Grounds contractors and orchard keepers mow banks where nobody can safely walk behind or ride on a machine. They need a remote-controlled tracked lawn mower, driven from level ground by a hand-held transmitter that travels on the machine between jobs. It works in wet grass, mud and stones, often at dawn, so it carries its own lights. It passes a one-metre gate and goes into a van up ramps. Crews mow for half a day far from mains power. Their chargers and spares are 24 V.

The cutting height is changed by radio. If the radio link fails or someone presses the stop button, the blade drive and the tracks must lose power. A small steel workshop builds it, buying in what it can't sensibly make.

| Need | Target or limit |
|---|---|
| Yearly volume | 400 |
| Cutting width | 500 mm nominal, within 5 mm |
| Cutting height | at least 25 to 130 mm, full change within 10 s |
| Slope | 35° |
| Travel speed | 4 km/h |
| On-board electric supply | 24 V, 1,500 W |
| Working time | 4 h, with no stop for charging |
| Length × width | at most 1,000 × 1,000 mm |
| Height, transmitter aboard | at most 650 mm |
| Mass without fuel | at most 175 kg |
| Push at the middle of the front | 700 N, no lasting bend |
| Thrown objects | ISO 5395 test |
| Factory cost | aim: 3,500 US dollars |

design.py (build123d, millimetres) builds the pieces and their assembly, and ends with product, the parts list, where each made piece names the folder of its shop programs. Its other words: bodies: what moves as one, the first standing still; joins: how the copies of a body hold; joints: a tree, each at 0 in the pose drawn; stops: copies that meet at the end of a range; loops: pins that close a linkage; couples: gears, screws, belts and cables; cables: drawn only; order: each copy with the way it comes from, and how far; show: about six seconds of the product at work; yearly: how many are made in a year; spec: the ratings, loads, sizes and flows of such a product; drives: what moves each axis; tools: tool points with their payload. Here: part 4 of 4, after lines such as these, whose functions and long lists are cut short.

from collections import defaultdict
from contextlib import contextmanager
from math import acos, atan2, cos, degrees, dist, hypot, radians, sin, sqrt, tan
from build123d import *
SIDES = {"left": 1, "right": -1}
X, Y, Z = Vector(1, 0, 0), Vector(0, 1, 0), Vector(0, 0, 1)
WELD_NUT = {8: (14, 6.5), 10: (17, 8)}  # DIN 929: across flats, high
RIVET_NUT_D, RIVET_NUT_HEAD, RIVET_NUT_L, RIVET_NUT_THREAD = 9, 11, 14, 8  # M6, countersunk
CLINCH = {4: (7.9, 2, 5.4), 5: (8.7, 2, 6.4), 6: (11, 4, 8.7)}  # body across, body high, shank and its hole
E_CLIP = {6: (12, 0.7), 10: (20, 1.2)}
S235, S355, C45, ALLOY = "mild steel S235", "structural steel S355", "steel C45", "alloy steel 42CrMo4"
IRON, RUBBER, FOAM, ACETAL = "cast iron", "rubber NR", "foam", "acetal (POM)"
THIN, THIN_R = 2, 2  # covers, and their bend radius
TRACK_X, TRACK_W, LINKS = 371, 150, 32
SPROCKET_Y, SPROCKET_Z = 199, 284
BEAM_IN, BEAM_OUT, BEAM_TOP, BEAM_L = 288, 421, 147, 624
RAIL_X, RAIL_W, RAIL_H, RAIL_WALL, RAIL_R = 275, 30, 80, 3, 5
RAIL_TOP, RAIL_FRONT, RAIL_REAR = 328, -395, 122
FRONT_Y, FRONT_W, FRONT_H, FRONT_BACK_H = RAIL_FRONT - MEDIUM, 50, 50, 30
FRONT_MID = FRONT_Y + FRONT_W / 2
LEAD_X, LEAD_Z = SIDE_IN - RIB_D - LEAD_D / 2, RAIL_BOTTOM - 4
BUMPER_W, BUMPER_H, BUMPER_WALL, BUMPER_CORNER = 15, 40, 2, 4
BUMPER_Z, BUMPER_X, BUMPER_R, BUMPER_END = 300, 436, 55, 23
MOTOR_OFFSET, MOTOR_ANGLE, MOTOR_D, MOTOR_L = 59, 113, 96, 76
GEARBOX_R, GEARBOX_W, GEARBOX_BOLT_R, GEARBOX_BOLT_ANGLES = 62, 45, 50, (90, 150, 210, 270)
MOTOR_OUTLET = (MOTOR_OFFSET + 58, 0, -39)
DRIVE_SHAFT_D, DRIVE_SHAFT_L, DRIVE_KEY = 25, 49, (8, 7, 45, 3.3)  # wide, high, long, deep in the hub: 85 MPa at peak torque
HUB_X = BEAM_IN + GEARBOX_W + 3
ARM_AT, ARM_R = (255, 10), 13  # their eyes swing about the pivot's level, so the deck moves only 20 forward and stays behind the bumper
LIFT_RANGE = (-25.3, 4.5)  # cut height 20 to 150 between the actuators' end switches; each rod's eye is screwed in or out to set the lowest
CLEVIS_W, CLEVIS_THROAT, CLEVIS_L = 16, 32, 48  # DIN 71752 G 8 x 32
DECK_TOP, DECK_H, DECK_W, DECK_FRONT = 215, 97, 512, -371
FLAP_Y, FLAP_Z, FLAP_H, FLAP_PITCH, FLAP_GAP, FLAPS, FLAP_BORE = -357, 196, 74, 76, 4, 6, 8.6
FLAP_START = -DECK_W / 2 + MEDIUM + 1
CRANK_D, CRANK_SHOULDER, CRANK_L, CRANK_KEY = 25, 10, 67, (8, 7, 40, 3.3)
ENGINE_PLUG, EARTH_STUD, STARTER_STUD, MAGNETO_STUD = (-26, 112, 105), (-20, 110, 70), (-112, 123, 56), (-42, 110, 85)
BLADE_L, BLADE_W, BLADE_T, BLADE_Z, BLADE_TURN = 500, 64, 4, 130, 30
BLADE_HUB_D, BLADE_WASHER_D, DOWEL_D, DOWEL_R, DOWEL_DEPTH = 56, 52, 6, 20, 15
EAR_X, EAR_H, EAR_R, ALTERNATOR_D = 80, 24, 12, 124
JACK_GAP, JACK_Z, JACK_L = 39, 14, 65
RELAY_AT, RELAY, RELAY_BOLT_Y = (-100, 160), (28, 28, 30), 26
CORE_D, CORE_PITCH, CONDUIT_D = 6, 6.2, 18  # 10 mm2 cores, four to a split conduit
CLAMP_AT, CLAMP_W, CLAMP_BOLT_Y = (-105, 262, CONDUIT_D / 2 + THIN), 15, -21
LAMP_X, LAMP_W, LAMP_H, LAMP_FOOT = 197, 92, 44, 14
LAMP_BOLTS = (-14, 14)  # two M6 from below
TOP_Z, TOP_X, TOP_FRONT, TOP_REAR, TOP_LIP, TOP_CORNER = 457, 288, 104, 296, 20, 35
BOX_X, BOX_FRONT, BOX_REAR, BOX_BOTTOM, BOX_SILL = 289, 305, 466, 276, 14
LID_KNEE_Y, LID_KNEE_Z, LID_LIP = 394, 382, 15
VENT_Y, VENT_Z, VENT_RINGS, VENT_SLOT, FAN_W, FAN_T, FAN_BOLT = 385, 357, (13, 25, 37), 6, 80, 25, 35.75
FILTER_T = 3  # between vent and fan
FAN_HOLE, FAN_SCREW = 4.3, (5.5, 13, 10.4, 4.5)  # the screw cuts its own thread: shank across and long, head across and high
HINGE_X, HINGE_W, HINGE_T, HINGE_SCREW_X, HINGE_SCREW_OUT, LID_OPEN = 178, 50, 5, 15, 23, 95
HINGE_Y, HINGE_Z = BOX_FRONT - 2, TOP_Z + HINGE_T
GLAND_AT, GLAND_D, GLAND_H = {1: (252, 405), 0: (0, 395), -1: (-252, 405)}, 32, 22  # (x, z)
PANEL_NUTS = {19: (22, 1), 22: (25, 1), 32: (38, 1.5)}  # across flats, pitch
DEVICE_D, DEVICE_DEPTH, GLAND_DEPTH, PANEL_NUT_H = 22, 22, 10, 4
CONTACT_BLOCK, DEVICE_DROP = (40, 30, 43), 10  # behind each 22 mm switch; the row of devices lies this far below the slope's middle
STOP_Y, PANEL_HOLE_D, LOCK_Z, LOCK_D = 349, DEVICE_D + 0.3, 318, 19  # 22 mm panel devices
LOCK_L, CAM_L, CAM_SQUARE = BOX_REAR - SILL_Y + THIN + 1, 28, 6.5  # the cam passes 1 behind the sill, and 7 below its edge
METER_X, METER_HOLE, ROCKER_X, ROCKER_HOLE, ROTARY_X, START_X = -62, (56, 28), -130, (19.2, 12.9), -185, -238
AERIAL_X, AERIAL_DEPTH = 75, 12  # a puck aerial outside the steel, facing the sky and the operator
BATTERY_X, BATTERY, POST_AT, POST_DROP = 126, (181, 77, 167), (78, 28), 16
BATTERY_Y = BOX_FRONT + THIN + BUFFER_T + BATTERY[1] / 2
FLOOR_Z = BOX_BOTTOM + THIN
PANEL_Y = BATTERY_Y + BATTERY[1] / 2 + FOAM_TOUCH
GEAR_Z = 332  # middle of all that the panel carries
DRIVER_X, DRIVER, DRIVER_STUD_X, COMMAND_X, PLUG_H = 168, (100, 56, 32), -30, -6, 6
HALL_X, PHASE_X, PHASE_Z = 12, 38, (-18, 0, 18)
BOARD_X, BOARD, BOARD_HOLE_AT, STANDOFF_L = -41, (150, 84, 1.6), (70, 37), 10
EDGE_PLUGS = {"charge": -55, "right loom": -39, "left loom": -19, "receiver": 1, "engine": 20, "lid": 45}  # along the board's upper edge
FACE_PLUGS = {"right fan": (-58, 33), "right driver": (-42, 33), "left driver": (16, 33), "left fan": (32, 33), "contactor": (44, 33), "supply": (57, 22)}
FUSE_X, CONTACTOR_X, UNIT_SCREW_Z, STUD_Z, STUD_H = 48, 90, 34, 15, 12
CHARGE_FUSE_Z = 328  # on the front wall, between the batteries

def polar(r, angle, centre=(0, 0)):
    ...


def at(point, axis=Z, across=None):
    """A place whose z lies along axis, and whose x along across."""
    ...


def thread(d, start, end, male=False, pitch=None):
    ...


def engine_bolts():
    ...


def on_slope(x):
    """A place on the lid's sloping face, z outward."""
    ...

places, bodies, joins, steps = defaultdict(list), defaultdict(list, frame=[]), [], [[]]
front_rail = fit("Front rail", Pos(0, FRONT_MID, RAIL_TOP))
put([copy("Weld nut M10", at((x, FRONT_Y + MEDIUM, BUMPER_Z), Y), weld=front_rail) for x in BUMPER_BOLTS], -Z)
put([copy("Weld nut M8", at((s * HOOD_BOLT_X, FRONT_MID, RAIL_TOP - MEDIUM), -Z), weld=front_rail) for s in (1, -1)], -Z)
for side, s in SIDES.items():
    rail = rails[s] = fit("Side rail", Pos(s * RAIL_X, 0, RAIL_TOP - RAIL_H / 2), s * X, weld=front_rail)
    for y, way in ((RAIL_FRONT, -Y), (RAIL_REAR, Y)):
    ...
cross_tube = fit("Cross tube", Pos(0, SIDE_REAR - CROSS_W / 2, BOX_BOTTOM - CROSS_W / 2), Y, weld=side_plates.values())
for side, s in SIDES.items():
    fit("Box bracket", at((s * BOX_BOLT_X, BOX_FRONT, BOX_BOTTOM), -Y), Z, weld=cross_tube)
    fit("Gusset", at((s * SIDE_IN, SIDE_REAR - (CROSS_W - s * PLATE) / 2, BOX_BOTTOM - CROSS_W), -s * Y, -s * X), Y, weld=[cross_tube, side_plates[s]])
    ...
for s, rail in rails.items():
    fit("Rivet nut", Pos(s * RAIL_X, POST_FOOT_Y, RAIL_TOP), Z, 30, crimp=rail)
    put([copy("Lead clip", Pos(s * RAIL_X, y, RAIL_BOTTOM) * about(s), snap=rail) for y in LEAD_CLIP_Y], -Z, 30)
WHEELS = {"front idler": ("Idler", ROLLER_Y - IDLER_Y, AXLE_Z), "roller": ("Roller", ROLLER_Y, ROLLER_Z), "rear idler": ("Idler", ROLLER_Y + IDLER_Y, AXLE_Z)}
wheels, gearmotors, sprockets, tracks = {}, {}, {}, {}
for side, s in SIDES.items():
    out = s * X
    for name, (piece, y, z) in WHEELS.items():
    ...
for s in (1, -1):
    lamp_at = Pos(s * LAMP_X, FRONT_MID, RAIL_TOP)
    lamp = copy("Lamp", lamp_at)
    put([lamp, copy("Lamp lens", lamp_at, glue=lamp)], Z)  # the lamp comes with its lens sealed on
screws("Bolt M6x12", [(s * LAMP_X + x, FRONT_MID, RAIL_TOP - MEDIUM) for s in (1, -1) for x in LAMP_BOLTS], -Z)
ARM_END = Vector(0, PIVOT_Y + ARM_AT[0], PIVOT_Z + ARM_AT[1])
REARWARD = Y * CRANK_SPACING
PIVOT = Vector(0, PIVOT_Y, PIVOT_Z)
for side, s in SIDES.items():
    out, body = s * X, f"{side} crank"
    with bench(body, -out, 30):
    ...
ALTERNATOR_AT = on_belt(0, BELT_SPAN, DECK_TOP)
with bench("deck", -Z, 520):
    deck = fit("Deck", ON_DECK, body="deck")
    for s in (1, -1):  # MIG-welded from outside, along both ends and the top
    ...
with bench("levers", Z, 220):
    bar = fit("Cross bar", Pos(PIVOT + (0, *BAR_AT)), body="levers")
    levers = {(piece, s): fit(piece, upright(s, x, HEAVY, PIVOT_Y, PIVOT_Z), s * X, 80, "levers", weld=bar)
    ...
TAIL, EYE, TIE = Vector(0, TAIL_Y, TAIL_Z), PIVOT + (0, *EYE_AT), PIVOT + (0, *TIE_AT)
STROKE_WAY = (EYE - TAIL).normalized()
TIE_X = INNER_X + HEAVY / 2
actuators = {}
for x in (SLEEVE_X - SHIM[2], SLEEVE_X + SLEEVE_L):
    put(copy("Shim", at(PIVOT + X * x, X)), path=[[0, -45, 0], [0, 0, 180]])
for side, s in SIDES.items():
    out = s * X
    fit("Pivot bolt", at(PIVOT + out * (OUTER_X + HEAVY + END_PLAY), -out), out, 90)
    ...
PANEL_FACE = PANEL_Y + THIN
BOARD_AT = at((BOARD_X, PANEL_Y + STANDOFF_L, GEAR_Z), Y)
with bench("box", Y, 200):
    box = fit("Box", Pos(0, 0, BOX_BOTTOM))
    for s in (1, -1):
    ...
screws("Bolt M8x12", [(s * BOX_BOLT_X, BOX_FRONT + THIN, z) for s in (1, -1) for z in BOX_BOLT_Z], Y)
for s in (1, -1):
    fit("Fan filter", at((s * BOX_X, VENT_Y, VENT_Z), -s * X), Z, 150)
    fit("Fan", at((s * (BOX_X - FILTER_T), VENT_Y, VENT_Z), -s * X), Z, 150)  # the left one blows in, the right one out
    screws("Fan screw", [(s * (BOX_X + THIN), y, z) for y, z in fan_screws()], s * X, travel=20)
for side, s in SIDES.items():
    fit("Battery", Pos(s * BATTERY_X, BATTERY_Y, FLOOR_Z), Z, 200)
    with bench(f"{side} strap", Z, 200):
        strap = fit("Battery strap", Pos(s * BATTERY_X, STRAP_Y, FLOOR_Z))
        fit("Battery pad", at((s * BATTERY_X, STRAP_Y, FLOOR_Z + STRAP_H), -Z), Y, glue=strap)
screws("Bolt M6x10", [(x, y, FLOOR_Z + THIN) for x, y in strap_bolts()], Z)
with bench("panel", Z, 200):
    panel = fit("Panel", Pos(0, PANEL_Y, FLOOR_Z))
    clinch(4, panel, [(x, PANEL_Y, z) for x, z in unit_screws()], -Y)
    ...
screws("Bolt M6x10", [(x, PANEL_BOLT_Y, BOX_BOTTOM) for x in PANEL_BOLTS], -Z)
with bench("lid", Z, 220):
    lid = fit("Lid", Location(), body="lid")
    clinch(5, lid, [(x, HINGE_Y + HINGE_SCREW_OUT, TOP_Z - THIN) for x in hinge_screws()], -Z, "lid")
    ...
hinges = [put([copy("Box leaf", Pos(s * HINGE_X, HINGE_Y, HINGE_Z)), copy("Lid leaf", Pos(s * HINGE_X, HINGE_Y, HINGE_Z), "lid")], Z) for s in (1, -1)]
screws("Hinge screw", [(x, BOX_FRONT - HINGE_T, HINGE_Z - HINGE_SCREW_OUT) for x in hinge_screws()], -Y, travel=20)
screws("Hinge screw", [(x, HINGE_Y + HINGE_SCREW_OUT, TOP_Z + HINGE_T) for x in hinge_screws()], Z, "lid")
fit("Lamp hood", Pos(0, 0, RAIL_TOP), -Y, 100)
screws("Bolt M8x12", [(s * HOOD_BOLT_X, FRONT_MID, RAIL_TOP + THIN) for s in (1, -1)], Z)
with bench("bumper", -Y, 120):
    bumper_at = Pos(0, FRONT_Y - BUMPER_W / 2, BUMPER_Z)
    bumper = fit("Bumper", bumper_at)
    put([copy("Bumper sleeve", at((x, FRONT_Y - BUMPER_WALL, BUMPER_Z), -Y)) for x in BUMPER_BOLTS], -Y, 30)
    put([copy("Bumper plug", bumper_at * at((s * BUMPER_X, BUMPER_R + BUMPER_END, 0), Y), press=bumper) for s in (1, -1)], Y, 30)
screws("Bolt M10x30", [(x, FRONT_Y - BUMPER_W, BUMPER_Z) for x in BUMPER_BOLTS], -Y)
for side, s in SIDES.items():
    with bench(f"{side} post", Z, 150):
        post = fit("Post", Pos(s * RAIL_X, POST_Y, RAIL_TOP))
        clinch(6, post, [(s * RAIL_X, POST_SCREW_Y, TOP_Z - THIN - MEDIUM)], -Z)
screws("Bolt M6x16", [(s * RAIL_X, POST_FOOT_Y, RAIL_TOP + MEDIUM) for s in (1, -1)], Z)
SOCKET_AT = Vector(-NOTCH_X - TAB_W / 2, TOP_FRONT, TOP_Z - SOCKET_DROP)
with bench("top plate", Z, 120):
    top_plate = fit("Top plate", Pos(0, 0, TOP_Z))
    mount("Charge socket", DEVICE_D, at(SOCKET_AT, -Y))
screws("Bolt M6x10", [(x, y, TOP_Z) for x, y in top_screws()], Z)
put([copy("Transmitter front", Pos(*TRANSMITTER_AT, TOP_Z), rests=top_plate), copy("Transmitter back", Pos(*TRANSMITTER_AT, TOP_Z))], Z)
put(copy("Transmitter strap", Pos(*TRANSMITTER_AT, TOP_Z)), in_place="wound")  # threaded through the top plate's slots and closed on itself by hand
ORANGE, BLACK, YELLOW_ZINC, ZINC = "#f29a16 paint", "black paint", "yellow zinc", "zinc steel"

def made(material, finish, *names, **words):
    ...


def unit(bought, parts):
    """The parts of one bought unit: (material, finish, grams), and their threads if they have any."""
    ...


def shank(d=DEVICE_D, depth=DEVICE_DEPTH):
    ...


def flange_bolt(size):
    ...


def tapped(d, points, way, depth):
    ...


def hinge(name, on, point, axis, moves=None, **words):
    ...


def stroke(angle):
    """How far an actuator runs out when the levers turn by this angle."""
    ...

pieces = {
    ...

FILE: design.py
    **made(IRON, "dark grey paint", "Idler", "Roller"),
    **made(ALLOY, BLACK, "Blade"),
    **made(ALLOY, "blackened steel", "Blade washer"),
    **made(RUBBER, "black rubber", "Battery buffer"),
    **made(ACETAL, "black plastic", "Wear pad"),
    **made(FOAM, "black foam", "Battery pad", "Lid seal"),
    **made("FR4", "green plastic", "Control board"),
    **unit("rubber track belt 150 x 60 x 32 with steel cords", {"Track": ("rubber", "#2c2e33 rubber", 8600)}),
    **unit("brushless gear motor 24 V 750 W, 27:1, with Hall sensors and spring brake", {
        "Gear case": ("aluminium", "aluminium", 2900, tapped(8, [(*polar(GEARBOX_BOLT_R, a), 0) for a in GEARBOX_BOLT_ANGLES], Z, 18)),
        "Motor barrel": ("steel", BLACK, 3000), "Motor shield": ("aluminium", "aluminium", 280),
        "Drive shaft": ("steel", "steel", 380, tapped(10, [(0, 0, HUB_X - BEAM_IN + DRIVE_SHAFT_L)], -Z, 28))}),
    **unit("vertical-shaft petrol engine 224 cc 4.5 kW with 24 V starter motor and throttle servo", {
        "Engine block": ("aluminium", "#3a3b3e paint", 10500, tapped(8, engine_bolts(), Z, 20)),
        "Crankshaft": ("steel", "steel", 800, tapped(10, [(0, 0, -CRANK_SHOULDER - CRANK_L)], Z, 32)),
        "Engine shroud": ("PA6", "#26282d plastic", 1800), "Left grille": ("PA6", "black plastic", 50), "Right grille": ("PA6", "black plastic", 50),
        "Valve cover": ("steel", ZINC, 250), "Muffler": ("steel", BLACK, 1100), "Air box": ("PA6", "black plastic", 450), "Plug cap": ("steel", ZINC, 30),
        "Fuel neck": ("PA6", "black plastic", 150), "Oil cap": ("PA6", "#e8b23a plastic", 25), "Starter grip": ("PA6", "black plastic", 25),
        "Choke knob": ("PA6", "black plastic", 40)}),
    **unit("alternator 28 V 1500 W with rectifier, regulator and two-groove pulley", {
        "Alternator": ("aluminium", "#6b6662 paint", 3800, tapped(8, [(s * EAR_X, 0, 0) for s in (1, -1)], Z, EAR_H)), "Alternator rotor": ("steel", "steel", 700)}),
    **unit("linear actuator 24 V 1500 N, 27 mm stroke, self-locking, with end switches and a screw-adjustable eye", {
        "Actuator case": ("aluminium", "aluminium", 750), "Actuator rod": ("aluminium", "chrome", 150)}),
    **unit("V-belt XPZ 637, length-matched", {"Belt": ("rubber", "black rubber", 42)}),
    **unit("starter solenoid 24 V 150 A", {"Solenoid": ("steel", YELLOW_ZINC, 180)}),
    **unit("sealed changeover relay 24 V 20 A with mounting tab", {"Ignition relay": ("PA6", "black plastic", 40)}),
    **unit("push-on terminal boot for an M6 stud", {"Boot": ("rubber", "red rubber", 2)}),
    **unit("rubber-lined P-clip DIN 3016 18 x 15", {"Conduit clamp": ("steel", ZINC, 14)}),
    **unit("sealed lead battery 12 V 20 Ah", {"Battery": ("ABS", "black plastic", 6000)}),
    **unit("brushless motor driver 24 V, 40 A, 80 A peak, with brake output", {"Driver": ("aluminium", "aluminium", 380)}),
    **unit("bolt-down fuse 32 V 150 A in its holder", {"Fuse": ("PA6", "black plastic", 60)}),
    **unit("bolt-down fuse 32 V 80 A in its holder", {"Charge fuse": ("PA6", "black plastic", 60)}),
    **unit("contactor 24 V 200 A", {"Contactor": ("PA6", "dark grey plastic", 280)}),
    **unit("radio receiver 2.4 GHz 5 V, 8 channels with failsafe", {"Receiver": ("ABS", "black plastic", 35)}),
    **unit("puck aerial 2.4 GHz, IP67, for a 19 mm hole", {"Aerial": ("ASA", "black plastic", 30, shank(LOCK_D, AERIAL_DEPTH))}),
    **unit("radio transmitter 2.4 GHz, two sticks, with its own battery", {"Transmitter front": ("ABS", "#14b4b0 plastic", 350), "Transmitter back": ("ABS", "black plastic", 450)}),
    "Transmitter strap": {"bought": "hook-and-loop strap 25 x 750", "material": "PA6", "finish": "black plastic", "grams": 15, "flexible": True},
    **unit("fan 80 x 25, 24 V 2 W", {"Fan": ("PBT", "black plastic", 80)}),
    **unit("mesh dust filter 80 x 80", {"Fan filter": ("ABS", "black plastic", 7)}),
    **unit("LED work lamp 24 V 18 W", {"Lamp": ("aluminium", BLACK, 220, tapped(6, [(x, 0, 0) for x in LAMP_BOLTS], Z, LAMP_FOOT)), "Lamp lens": ("PC", "white plastic", 15)}),
    **unit("multi-cable gland M32", {"Gland": ("PA6", "black plastic", 16, shank(GLAND_D, GLAND_DEPTH))}),
    **unit("emergency stop switch 22 mm, 24 V 10 A", {"Stop button": ("PA6", "red plastic", 45, shank())}),
    **unit("rotary switch 22 mm, 24 V 10 A", {"Main switch": ("PA6", "black plastic", 35, shank())}),
    **unit("push-button switch 22 mm, 24 V 10 A", {"Start button": ("PA6", "white plastic", 30, shank())}),
    **unit("collar and contact block for a 22 mm switch, 24 V 10 A", {"Contact block": ("PA6", "dark grey plastic", 35, [thread(DEVICE_D, (0, 0, 0), (0, 0, DEVICE_DEPTH), pitch=1)])}),
    **unit("snap-in battery voltmeter 24 V", {"Voltmeter": ("ABS", "black plastic", 22)}),
    **unit("snap-in rocker switch 24 V 6 A", {"Lamp switch": ("PA6", "red plastic", 5)}),
    **unit("capped charging socket 24 V 5 A with fuse", {"Charge socket": ("PA6", "yellow plastic", 30, shank())}),
    **unit("quarter-turn cam lock 19 mm", {"Lock barrel": ("zinc", "chrome", 16, shank(LOCK_D, LOCK_L)),
                                           "Lock core": ("zinc", "chrome", 11, tapped(4, [(0, 0, 0.1 - LOCK_L - THIN)], Z, 9.8))}),
    **unit(f"cam {CAM_L} mm for a cam lock", {"Lock cam": ("steel", ZINC, 9)}),
    **unit("torque hinge 50 mm, 3.5 N m, with stop", {"Box leaf": ("zinc", BLACK, 55), "Lid leaf": ("zinc", BLACK, 50)}),
    **unit("flanged sintered bronze bush 12 x 16 x 8", {"Link bush": ("bronze", "bronze", 7)}),
    **unit("clevis DIN 71752 G 8 x 32", {"Clevis": ("steel", ZINC, 54, tapped(8, [(CLEVIS_THROAT, 0, 0)], X, CLEVIS_L - CLEVIS_THROAT))}),
    **unit("clevis pin 8 x 16 with groove", {"Clevis pin": ("steel", ZINC, 9)}),
    **unit("clevis pin 8 x 20 with groove", {"Tail pin": ("steel", YELLOW_ZINC, 10)}),
    **unit("ribbed plug for tube 22 x 3", {"Bar plug": ("TPE", "black rubber", 3)}),
    **unit("ribbed plug for tube 40 x 15 x 2", {"Bumper plug": ("TPE", "black rubber", 6)}),
    **unit("parallel key DIN 6885 8 x 7 x 45", {"Drive key": ("steel", "steel", 19)}),
    **unit("parallel key DIN 6885 8 x 7 x 40", {"Crank key": ("steel", "steel", 17)}),
    **unit("push-in cable clip 4 mm for a 6.5 hole", {"Lead clip": ("PA6", "black plastic", 0.6)}),
    **unit("shim washer DIN 988 12 x 18 x 1.5", {"Shim": ("steel", "steel", 1.6)}),
    **unit("wide washer ISO 7093 for M10", {"Wide washer M10": ("steel", ZINC, 12)}),
    **unit("countersunk rivet nut M6", {"Rivet nut": ("steel", YELLOW_ZINC, 3.5, tapped(6, [(0, 0, -RIVET_NUT_L)], Z, RIVET_NUT_THREAD))}),
    **{f"Panel nut M{d}": {"bought": f"panel nut M{d} x {pitch}", "material": "brass", "finish": "nickel", "threads": [thread(d, (0, 0, 0), (0, 0, PANEL_NUT_H), pitch=pitch)]}
       for d, (_, pitch) in PANEL_NUTS.items()},
    **{f"Weld nut M{d}": {"bought": f"weld nut DIN 929 M{d}", "material": S235, "finish": ORANGE, "threads": tapped(d, [(0, 0, 0)], Z, height)} for d, (_, height) in WELD_NUT.items()},
    "Circlip": {"bought": "circlip DIN 472 47 x 1.75", "material": "spring steel", "finish": "blackened steel", "flexible": True},
    **unit("sealed ball bearing 6204-2RS C3", {"Wheel bearing inner ring": ("steel", "steel", 32), "Wheel bearing outer ring": ("steel", "steel", 76)}),
    **unit("sealed self-aligning ball bearing 2204-2RS", {"Hub bearing inner ring": ("steel", "steel", 42), "Hub bearing outer ring": ("steel", "steel", 98)}),
    **{name: flange_bolt(name.split()[1]) for name in places if name.startswith("Bolt ")},
    **{name: {"bought": "ISO7045 " + name.split()[1]} for name in places if name.startswith("Screw ")},
    **{f"{name} M{d}": {"bought": f"{standard} M{d}"} for name, standard, sizes in (
        ("Nut", "ISO4032", (8, 10)), ("Lock nut", "ISO7040", (8, 10)), ("Washer", "ISO7089", (10,)), ("Clinch nut", "CLINCH", CLINCH)) for d in sizes},
    **{f"Clip {groove}": {"bought": f"DIN6799 {groove}"} for groove in E_CLIP},
    "Jack screw": {"bought": f"ISO4017 M8x{JACK_L}", "finish": YELLOW_ZINC},
    "Fan screw": {"bought": f"TAPPING {FAN_SCREW[0]}x{FAN_SCREW[1]}"},
    "Hinge screw": {"bought": "ISO10642 M5x10", "finish": "blackened steel"},
    "Pad screw": {"bought": "ISO10642 M5x12"},
    "Standoff": {"bought": f"STANDOFF M3x{STANDOFF_L}"},
    "Dowel": {"bought": f"ISO2338 {DOWEL_D}x16"},
}

joints = [
    hinge("lift", "frame", PIVOT, X, "levers"),  # the actuators' strokes take it through LIFT_RANGE
    hinge("deck", "levers", ARM_END, X),
    hinge("blade", "deck", (0, 0, BLADE_Z), -Z),
    hinge("alternator", "deck", ALTERNATOR_AT, -Z),  # its case also swings on one bolt, set by the jack screw and clamped by the other
    hinge("lid", "frame", (0, HINGE_Y, HINGE_Z), X, range=[0, LID_OPEN], after={"lock": 90}, holds_by=hinges[0]),
    hinge("lock", "lid", (0, BOX_REAR, LOCK_Z), Y),  # a quarter turn, between stops and detents inside the lock
    *[hinge(f"flap {k + 1}", "deck", (FLAP_START + (k + 0.4) * FLAP_PITCH, FLAP_Y, FLAP_Z), X, slack=True) for k in range(FLAPS + 1)],
]
loops, couples, drives = [], [{"follows": "alternator", "drive": "blade", "between": [alternator[1], blade_hub], "belt": belt} for belt in belts], []
for side, s in SIDES.items():
    tie, crank, actuator = X * s * TIE_X + TIE, f"{side} crank", f"{side} actuator"
    joints += [
        hinge(f"{side} sprocket", "frame", (s * TRACK_X, SPROCKET_Y, SPROCKET_Z), X),
        # each idler's axle also slides in its slots, set by the adjusters and clamped by its bolts
        *[hinge(f"{side} {name}", "frame", (s * TRACK_X, y, z), X) for name, (_, y, z) in WHEELS.items()],
        hinge(crank, "frame", PIVOT + REARWARD + X * s * TIE_X, X),
        hinge(f"{side} tie rod", "levers", tie, X),
        hinge(actuator, "frame", TAIL + X * s * RAIL_X, X),
        {"name": f"{side} stroke", "type": "slide", "on": actuator, "moves": f"{actuator} rod", "at": list(TAIL + X * s * RAIL_X + STROKE_WAY * 100), "axis": list(STROKE_WAY),
         "range": [stroke(angle) for angle in LIFT_RANGE]},
    ]
    loops += [{"between": between, "at": list(point), "axis": list(X)} for between, point in (
        (["deck", crank], ARM_END + REARWARD + X * s * TIE_X), ([f"{side} tie rod", crank], tie + REARWARD), ([f"{actuator} rod", "levers"], EYE + X * s * RAIL_X))]
    couples += [{"follows": f"{side} {name}", "drive": f"{side} sprocket", "between": [wheels[f"{side} {name}"], sprockets[side]], "belt": tracks[side]} for name in WHEELS]
    drives += [{"joint": f"{side} sprocket", "by": gearmotors[side][:2], "rated": 57, "peak": 114, "speed": 666, "brake": True},
               {"joint": f"{side} stroke", "by": actuators[side], "rated": 1500, "peak": 1500, "speed": 4, "brake": True}]  # its self-locking screw is the brake
drives.append({"joint": "blade", "by": engine[:2], "rated": 13, "peak": 14, "speed": 18000})


def bends(d, *way):
    """(body, point, heading) along a way of corners, each bent at a little over three diameters.

    A body's name stands where the cable hangs free between the last corner and the next, and is fast to that body from there on.
    """
    runs, line = [["frame"]], []
    for item in way:
        runs.append([item]) if isinstance(item, str) else runs[-1].append(Vector(item))
    for body, *corners in (run for run in runs if run[1:]):
        ways = [(b - a).normalized() for a, b in zip(corners, corners[1:])]
        line.append((body, corners[0], ways[0]))
        for corner, before, after in zip(corners[1:], ways, ways[1:]):
            setback = 3.3 * d * tan(radians(before.get_angle(after)) / 2)
            line += [(body, corner - before * setback, before), (body, corner + after * setback, after)]
        line.append((body, corners[-1], ways[-1]))
    return line


def drawn(d, finish, line):
    return {"d": d, "finish": f"{finish} rubber", "through": [[body, [round(v, 2) for v in point], [round(v, 3) for v in heading]] for body, point, heading in line]}


def cable(d, finish, *way):
    return drawn(d, finish, bends(d, *way))

def core(d, finish, conduit, lane, way_in, way_out=()):
    """One of a conduit's four cores. It comes by way_in and straight through the gland, keeps its lane (x, z), and leaves straight on to way_out."""
    offset, before, inside = Vector(lane[0], 0, lane[1]) * CORE_PITCH / 2, -Y, []
    for body, point, heading in conduit:
        if before.get_angle(heading) > 0.01:
            offset = offset.rotate(Axis((0, 0, 0), before.cross(heading)), before.get_angle(heading))
        inside.append((body, point + offset, heading))
        before = heading
    mouth, (body, end, heading) = inside[0][1], inside[-1]
    line = bends(d, *way_in[:-1], (mouth.X, way_in[-1], mouth.Z), mouth)[:-1] + inside
    return drawn(d, finish, line + (bends(d, body, end, end + heading * way_out[0], *way_out[1:])[1:] if way_out else []))


def stud(x, k):
    """The upper (1) or lower (-1) stud of a unit on the panel."""
    return Vector(x, PANEL_FACE + DRIVER[2] + STUD_H - 4, GEAR_Z + k * STUD_Z)


def charge_stud(k):
    return Vector(0, BOX_FRONT + THIN + DRIVER[2] + STUD_H - 4, CHARGE_FUSE_Z + k * STUD_Z)


def post(battery, k):
    return Vector(battery * BATTERY_X + k * POST_AT[0], BATTERY_Y + POST_AT[1], FLOOR_Z + BATTERY[2] - POST_DROP + 6)


def edge_plug(name, shift=0):
    return (BOARD_AT * Pos(EDGE_PLUGS[name] + shift, -BOARD[1] / 2, BOARD[2] + 3)).position


def face_plug(name, y, shift=0):
    """The plug, and the corner behind it at y."""
    plug = (BOARD_AT * Pos(FACE_PLUGS[name][0] + shift, FACE_PLUGS[name][1], BOARD[2])).position
    return plug, (plug.X, y, plug.Z)


def gland(s, x, z, *ys):
    """Places on one lane through a gland; x counts outward."""
    return [Vector(GLAND_AT[s][0] + s * x, y, GLAND_AT[s][1] + z) for y in ys]


def under_slope(x, along=0, depth=9):
    return (on_slope(x) * Pos(0, along, -depth)).position


def on_deck(point, x=0, y=0, z=0):
    return Vector(point) + (x, y, DECK_TOP + z)


DRIVER_STUD, CONDUIT_Y = DRIVER_X + DRIVER_STUD_X, BOX_FRONT - GLAND_H - 1
LID_LANE, BLOCK_HALF = TOP_Z - 8, CONTACT_BLOCK[0] / 2
relay_top, receiver_top = on_deck((*RELAY_AT, RELAY[2])), Vector(0, PANEL_Y - 9, GEAR_Z + 26)
deck_conduit = bends(CONDUIT_D, *gland(0, 0, 0, CONDUIT_Y, 200), (-200, CLAMP_AT[1], GLAND_AT[0][1]), (-200, CLAMP_AT[1], 335),
                     "deck", on_deck(CLAMP_AT, -95, z=60), on_deck(CLAMP_AT, -95), on_deck(CLAMP_AT, CLAMP_W))

# Rails
#   24 V: two 12 V 20 Ah batteries in series; 150 A fuse, for 2 x 80 A at peak and 13 A for the board; 25 mm2 (d 9).
#   Charge: the 1500 W alternator gives 54 A at 28 V, which covers both tracks' rated 1325 W. Its own 80 A fuse joins the batteries
#     before the main fuse, so they stay on it when that blows; 10 mm2 (d 6).
#   24 V drives: from the fuse through the 200 A contactor to each driver, 40 A, 80 A peak, and to the starter's solenoid; 10 mm2 (d 6).
#   24 V board: from the fuse to the 30 A supply plug, 2.5 mm2 (d 3); three fuses on the board: lift 10 A, lamps and charging socket 7.5 A, control 3 A.
#   24 V control: to the solenoid's relay, and through the main switch to coils, fans and converter, 2.3 A.
#   24 V safe: through the stop button to the coils of contactor, lift, starter and ignition relays and to the drivers' enable, 0.5 A.
#     Without it, without radio, or with the engine loom broken or unplugged, the ignition relay on the deck falls back and earths the magneto.
#     Without it, or without radio, the drives and the starter are dead too, and the brakes close.
#   5 V: converter on the board, 1 A, for controller, receiver and throttle servo.
# Loads and inputs
#   Track motors: left and right driver, three phases of 10 mm2 (d 6) with ring lugs; Hall sensors and brake by one lead (d 5); command leads (d 4).
#   Lift actuators, 3 A each, end switches inside: relays K1 and K2, loom plugs, actuator leads (d 5).
#   Lamps, 0.75 A each: relay K3, loom plugs, lamp leads (d 4).
#   Starter, 60 A: solenoid, whose coil hangs on relay K4. Ignition relay: transistor Q5. Throttle servo: controller. All by the engine loom (d 6).
#   Stop button, main switch, start button, lamp switch and voltmeter: lid plug, lid loom (d 6), looped on from one to the next.
#   Receiver, both fans, contactor coil and charging socket: each has its plug on the board and its own lead. Aerial: coaxial lead (d 3).
# Lugs and crimped contacts pass the glands one by one, and the contacts then click into their plugs; split conduits go on last.
# The lid loom and the aerial's lead loop past the hinge. The conduit to the deck hangs free between gland and clamp, long enough for
# the deck's 130 mm of travel; its corners in the air only give it a shape
cables = [
    cable(9, "black", post(1, -1), post(-1, 1)),
    cable(9, "red", post(1, 1), post(1, 1) + (-6, 27, -3), (120, 420, 380), stud(FUSE_X, 1) + (26, 8, 26), stud(FUSE_X, 1)),
    cable(9, "red", stud(FUSE_X, -1), stud(CONTACTOR_X, -1)),
    cable(9, "black", post(-1, -1), post(-1, -1) + (6, 27, -2), (-152, 408, 415), (-140, 434, 376), stud(-DRIVER_STUD, 1)),
    cable(6, "red", stud(CONTACTOR_X, 1), stud(DRIVER_STUD, 1)),
    cable(6, "red", stud(CONTACTOR_X, 1), stud(66, 0) + Y * 2, stud(-100, 0) + Y * 2, stud(-DRIVER_STUD, -1)),
    cable(6, "black", stud(-DRIVER_STUD, 1), (-100, 446, 340), (108, 446, 336), stud(DRIVER_STUD, -1)),
    cable(6, "red", charge_stud(-1), (27, 362, 320), (27, 372, 390), (32, 428, 390), stud(FUSE_X, 1)),
    cable(3, "red", *face_plug("supply", 424, 2.5), stud(FUSE_X, -1)),
    cable(3, "black", *face_plug("supply", 424, -2.5), (-100, 430, 345), stud(-DRIVER_STUD, 1)),
    cable(3, "black", *face_plug("contactor", 436), (CONTACTOR_X, 416, 290), (CONTACTOR_X, 416, GEAR_Z - DRIVER[1] / 2)),
    drawn(CONDUIT_D, "black", deck_conduit),
    core(6, "red", deck_conduit, (1, 1), [stud(CONTACTOR_X, 1), (84, 432, 368), (52, 406, 398), (20, 398, 398), 390], [28, (-66, 205, 250), battery_stud + X * 50, battery_stud]),
    core(6, "red", deck_conduit, (1, -1), [charge_stud(1), charge_stud(1).Y], [18, output_stud - X * 52, output_stud]),
    core(6, "black", deck_conduit, (-1, -1), [stud(-DRIVER_STUD, 1), (-90, 426, 380), 426], [40, (-46, 190, 268), on_deck(EARTH_STUD, y=28), on_deck(EARTH_STUD)]),
    core(6, "black", deck_conduit, (-1, 1), [edge_plug("engine"), edge_plug("engine") + Z * 24, 378], [56, (-30, 205, 300), on_deck(ENGINE_PLUG, y=30), on_deck(ENGINE_PLUG)]),
    cable(6, "red", "deck", starter_stud, starter_stud - Y * 38, on_deck(STARTER_STUD, y=24), on_deck(STARTER_STUD)),
    cable(6, "black", "deck", (*polar(ALTERNATOR_D / 2, 230, tuple(ALTERNATOR_AT)), DECK_TOP + EARTH_STUD[2]), on_deck(EARTH_STUD)),
    cable(3, "black", "deck", on_deck(ENGINE_PLUG, -9, z=3), on_deck(ENGINE_PLUG, -9, 13, 3), (-140, 150, 312), coil_stud + Z * 30, coil_stud),
    cable(3, "black", "deck", on_deck(ENGINE_PLUG, -9, z=-3), on_deck(ENGINE_PLUG, -9, 13, -3), relay_top + (-6, 0, 50), relay_top - X * 6),
    cable(3, "black", "deck", relay_top + (4, -6, 0), relay_top + (4, -6, 30), on_deck(MAGNETO_STUD, y=18), on_deck(MAGNETO_STUD)),
    cable(3, "black", "deck", relay_top + (6, 6, 0), relay_top + (6, 6, 20), on_deck(EARTH_STUD, -16, 16), on_deck(EARTH_STUD)),
    cable(4, "black", edge_plug("receiver"), edge_plug("receiver") + Z * 16, (-24, 384, 390), receiver_top + (-11, 0, 10), receiver_top - X * 11),
    cable(3, "black", receiver_top + X * 11, receiver_top + (11, 0, 20), (14, 370, 398), (19, 368, 422), (19, 338, 422),
          "lid", (19, 338, LID_LANE), (19, LID_KNEE_Y - 3, LID_LANE), under_slope(19, -30, 20), under_slope(AERIAL_X, 0, 24), under_slope(AERIAL_X, 0, AERIAL_DEPTH)),
    cable(5, "black", edge_plug("charge"), edge_plug("charge") + (0, -15, 30), (-250, 395, 404), *gland(-1, 1.5, 9.5, 345, 255), SOCKET_AT + Y * 70, SOCKET_AT + Y * DEVICE_DEPTH),
    cable(6, "black", edge_plug("lid"), edge_plug("lid") + Z * 34, (26, 376, 408), (26, 338, 408),
          "lid", (26, 338, LID_LANE), (26, LID_KNEE_Y - 3, LID_LANE), under_slope(26, 3), under_slope(METER_X + METER_HOLE[0] / 2, 3)),
    cable(4, "black", "lid", (0, STOP_Y + BLOCK_HALF, LID_LANE - 2), (0, LID_KNEE_Y - 3, LID_LANE - 2), under_slope(0, -7), under_slope(METER_X + METER_HOLE[0] / 2, -7)),
    cable(4, "black", "lid", under_slope(METER_X - METER_HOLE[0] / 2), under_slope(ROCKER_X + ROCKER_HOLE[0] / 2)),
    cable(4, "black", "lid", under_slope(ROCKER_X - ROCKER_HOLE[0] / 2), under_slope(ROTARY_X + BLOCK_HALF)),
    cable(4, "black", "lid", under_slope(ROTARY_X - BLOCK_HALF), under_slope(START_X + BLOCK_HALF)),
]
for side, s in SIDES.items():
    motor_at = at((s * BEAM_IN, SPROCKET_Y, SPROCKET_Z), s * X, (0, *polar(1, MOTOR_ANGLE))) * Pos(MOTOR_OUTLET)
    mouth = gland(s, -3, -3, CONDUIT_Y)[0]
    rise = (mouth.Z - motor_at.position.Z) / sin(radians(MOTOR_ANGLE - 90))
    motor_conduit = bends(CONDUIT_D, mouth, *[(motor_at * Pos(0, -s * y, 0)).position for y in (rise, 10)])
    command_plug, hall_plug = [Vector(s * (DRIVER_X + x), PANEL_FACE + DRIVER[2] + PLUG_H, GEAR_Z) for x in (COMMAND_X, HALL_X)]
    outlet = places["Actuator case"][s < 0] * Pos(9, 0, 42)
    fan_plug = Vector(s * (BOX_X - FILTER_T - FAN_T / 2), VENT_Y + FAN_W / 2, VENT_Z - 26)
    lift_plug, lamp_plug = edge_plug(f"{side} loom", -4 * s), edge_plug(f"{side} loom", 4 * s)
    lamp_back = Vector(s * (LAMP_X + 32), FRONT_MID + 32, RAIL_TOP + 34)
    for z, (x, k) in zip(PHASE_Z, ((1, -1), (-1, -1), (-1, 1))):
        phase, lane_x = stud(s * (DRIVER_X + PHASE_X), 0) + Z * z, mouth.X + s * x * CORE_PITCH / 2
        cables.append(core(6, "black", motor_conduit, (s * x, k), [phase, (lane_x, phase.Y, phase.Z), (lane_x, 384 + z / 2, phase.Z), 340 + 4 * k]))
    hall_x = mouth.X + s * CORE_PITCH / 2
    cables += [
        drawn(CONDUIT_D, "black", motor_conduit),
        core(5, "black", motor_conduit, (s, 1), [hall_plug, hall_plug + Y * 17, (hall_x, hall_plug.Y + 17, 345), (hall_x, 392, 345), 345]),
        cable(4, "black", *face_plug(f"{side} driver", 447), (s * 140, 449, 300), command_plug + Y * 17, command_plug),
        cable(3, "black", *face_plug(f"{side} fan", 440), (fan_plug.X, 440, 299), fan_plug + Y * 15, fan_plug),
        cable(5, "black", lift_plug, lift_plug + (0, -16, 49), (s * 260, 394, 423), *gland(s, 8, 5, 345, 70), (s * 272, 30, 385), (s * RAIL_X, 10, 385),
              f"{side} actuator", (outlet * Pos(-10, 0, 0)).position, outlet.position),
        cable(4, "black", lamp_plug, lamp_plug + (0, -16, 41), (s * 266, 394, 415), *gland(s, 10, -2.5, 345, 255), (s * LEAD_X, 255, LEAD_Z), (s * LEAD_X, -310, LEAD_Z),
              (lamp_back.X, -325, LEAD_Z), lamp_back + Y * 16, lamp_back),
    ]

product = {
    "name": "Radio-controlled tracked mower",
    "yearly": 400,
    "pieces": pieces,
    "bodies": dict(bodies),
    "joins": joins,
    "joints": joints,
    "loops": loops,
    "couples": couples,
    "drives": drives,
    "stops": [{"joint": "lid", "at": LID_OPEN, "between": hinges[0]}],
    "cables": cables,
    "order": steps[0],
    "tools": [{"on": blade, "at": [0, 0, BLADE_Z], "payload_kg": 0}],
    "show": [{"light": True, "seconds": 0.5}, {"move": {"left stroke": stroke(-22), "blade": 720}, "seconds": 1.5},
             {"move": {"left sprocket": 360, "right sprocket": 360, "blade": 2880}, "seconds": 2.5, "steady": True}, {"move": {"left stroke": stroke(4), "blade": 3600}, "seconds": 1.5}],
    "spec": {
        "grams": 150000,
        "size": [910, 900, 560], "volts": 24, "watts": 1500,
        # The lift raises the deck and 4 kg of fuel, oil and clippings; the two actuators share this, and rated is that of one. The mower is rated for slopes to 35 degrees
        "work": [{"drive": "left stroke", "by": "motor", "out": "lift", "travel": round(LIFT_RANGE[1] - LIFT_RANGE[0], 1), "newtons": 40 * ARM_AT[0], "rated": 1500}],
        "loads": [{"on": "Bumper-1", "newtons": 700, "way": [0, 1, 0], "at": [0, FRONT_Y - BUMPER_W, BUMPER_Z]},
                  *[{"joint": f"{side} sprocket", "newton_metres": 114} for side in SIDES], {"joint": "blade", "newton_metres": 14}, {"joint": "left stroke", "newtons": 1500}],
    },
}
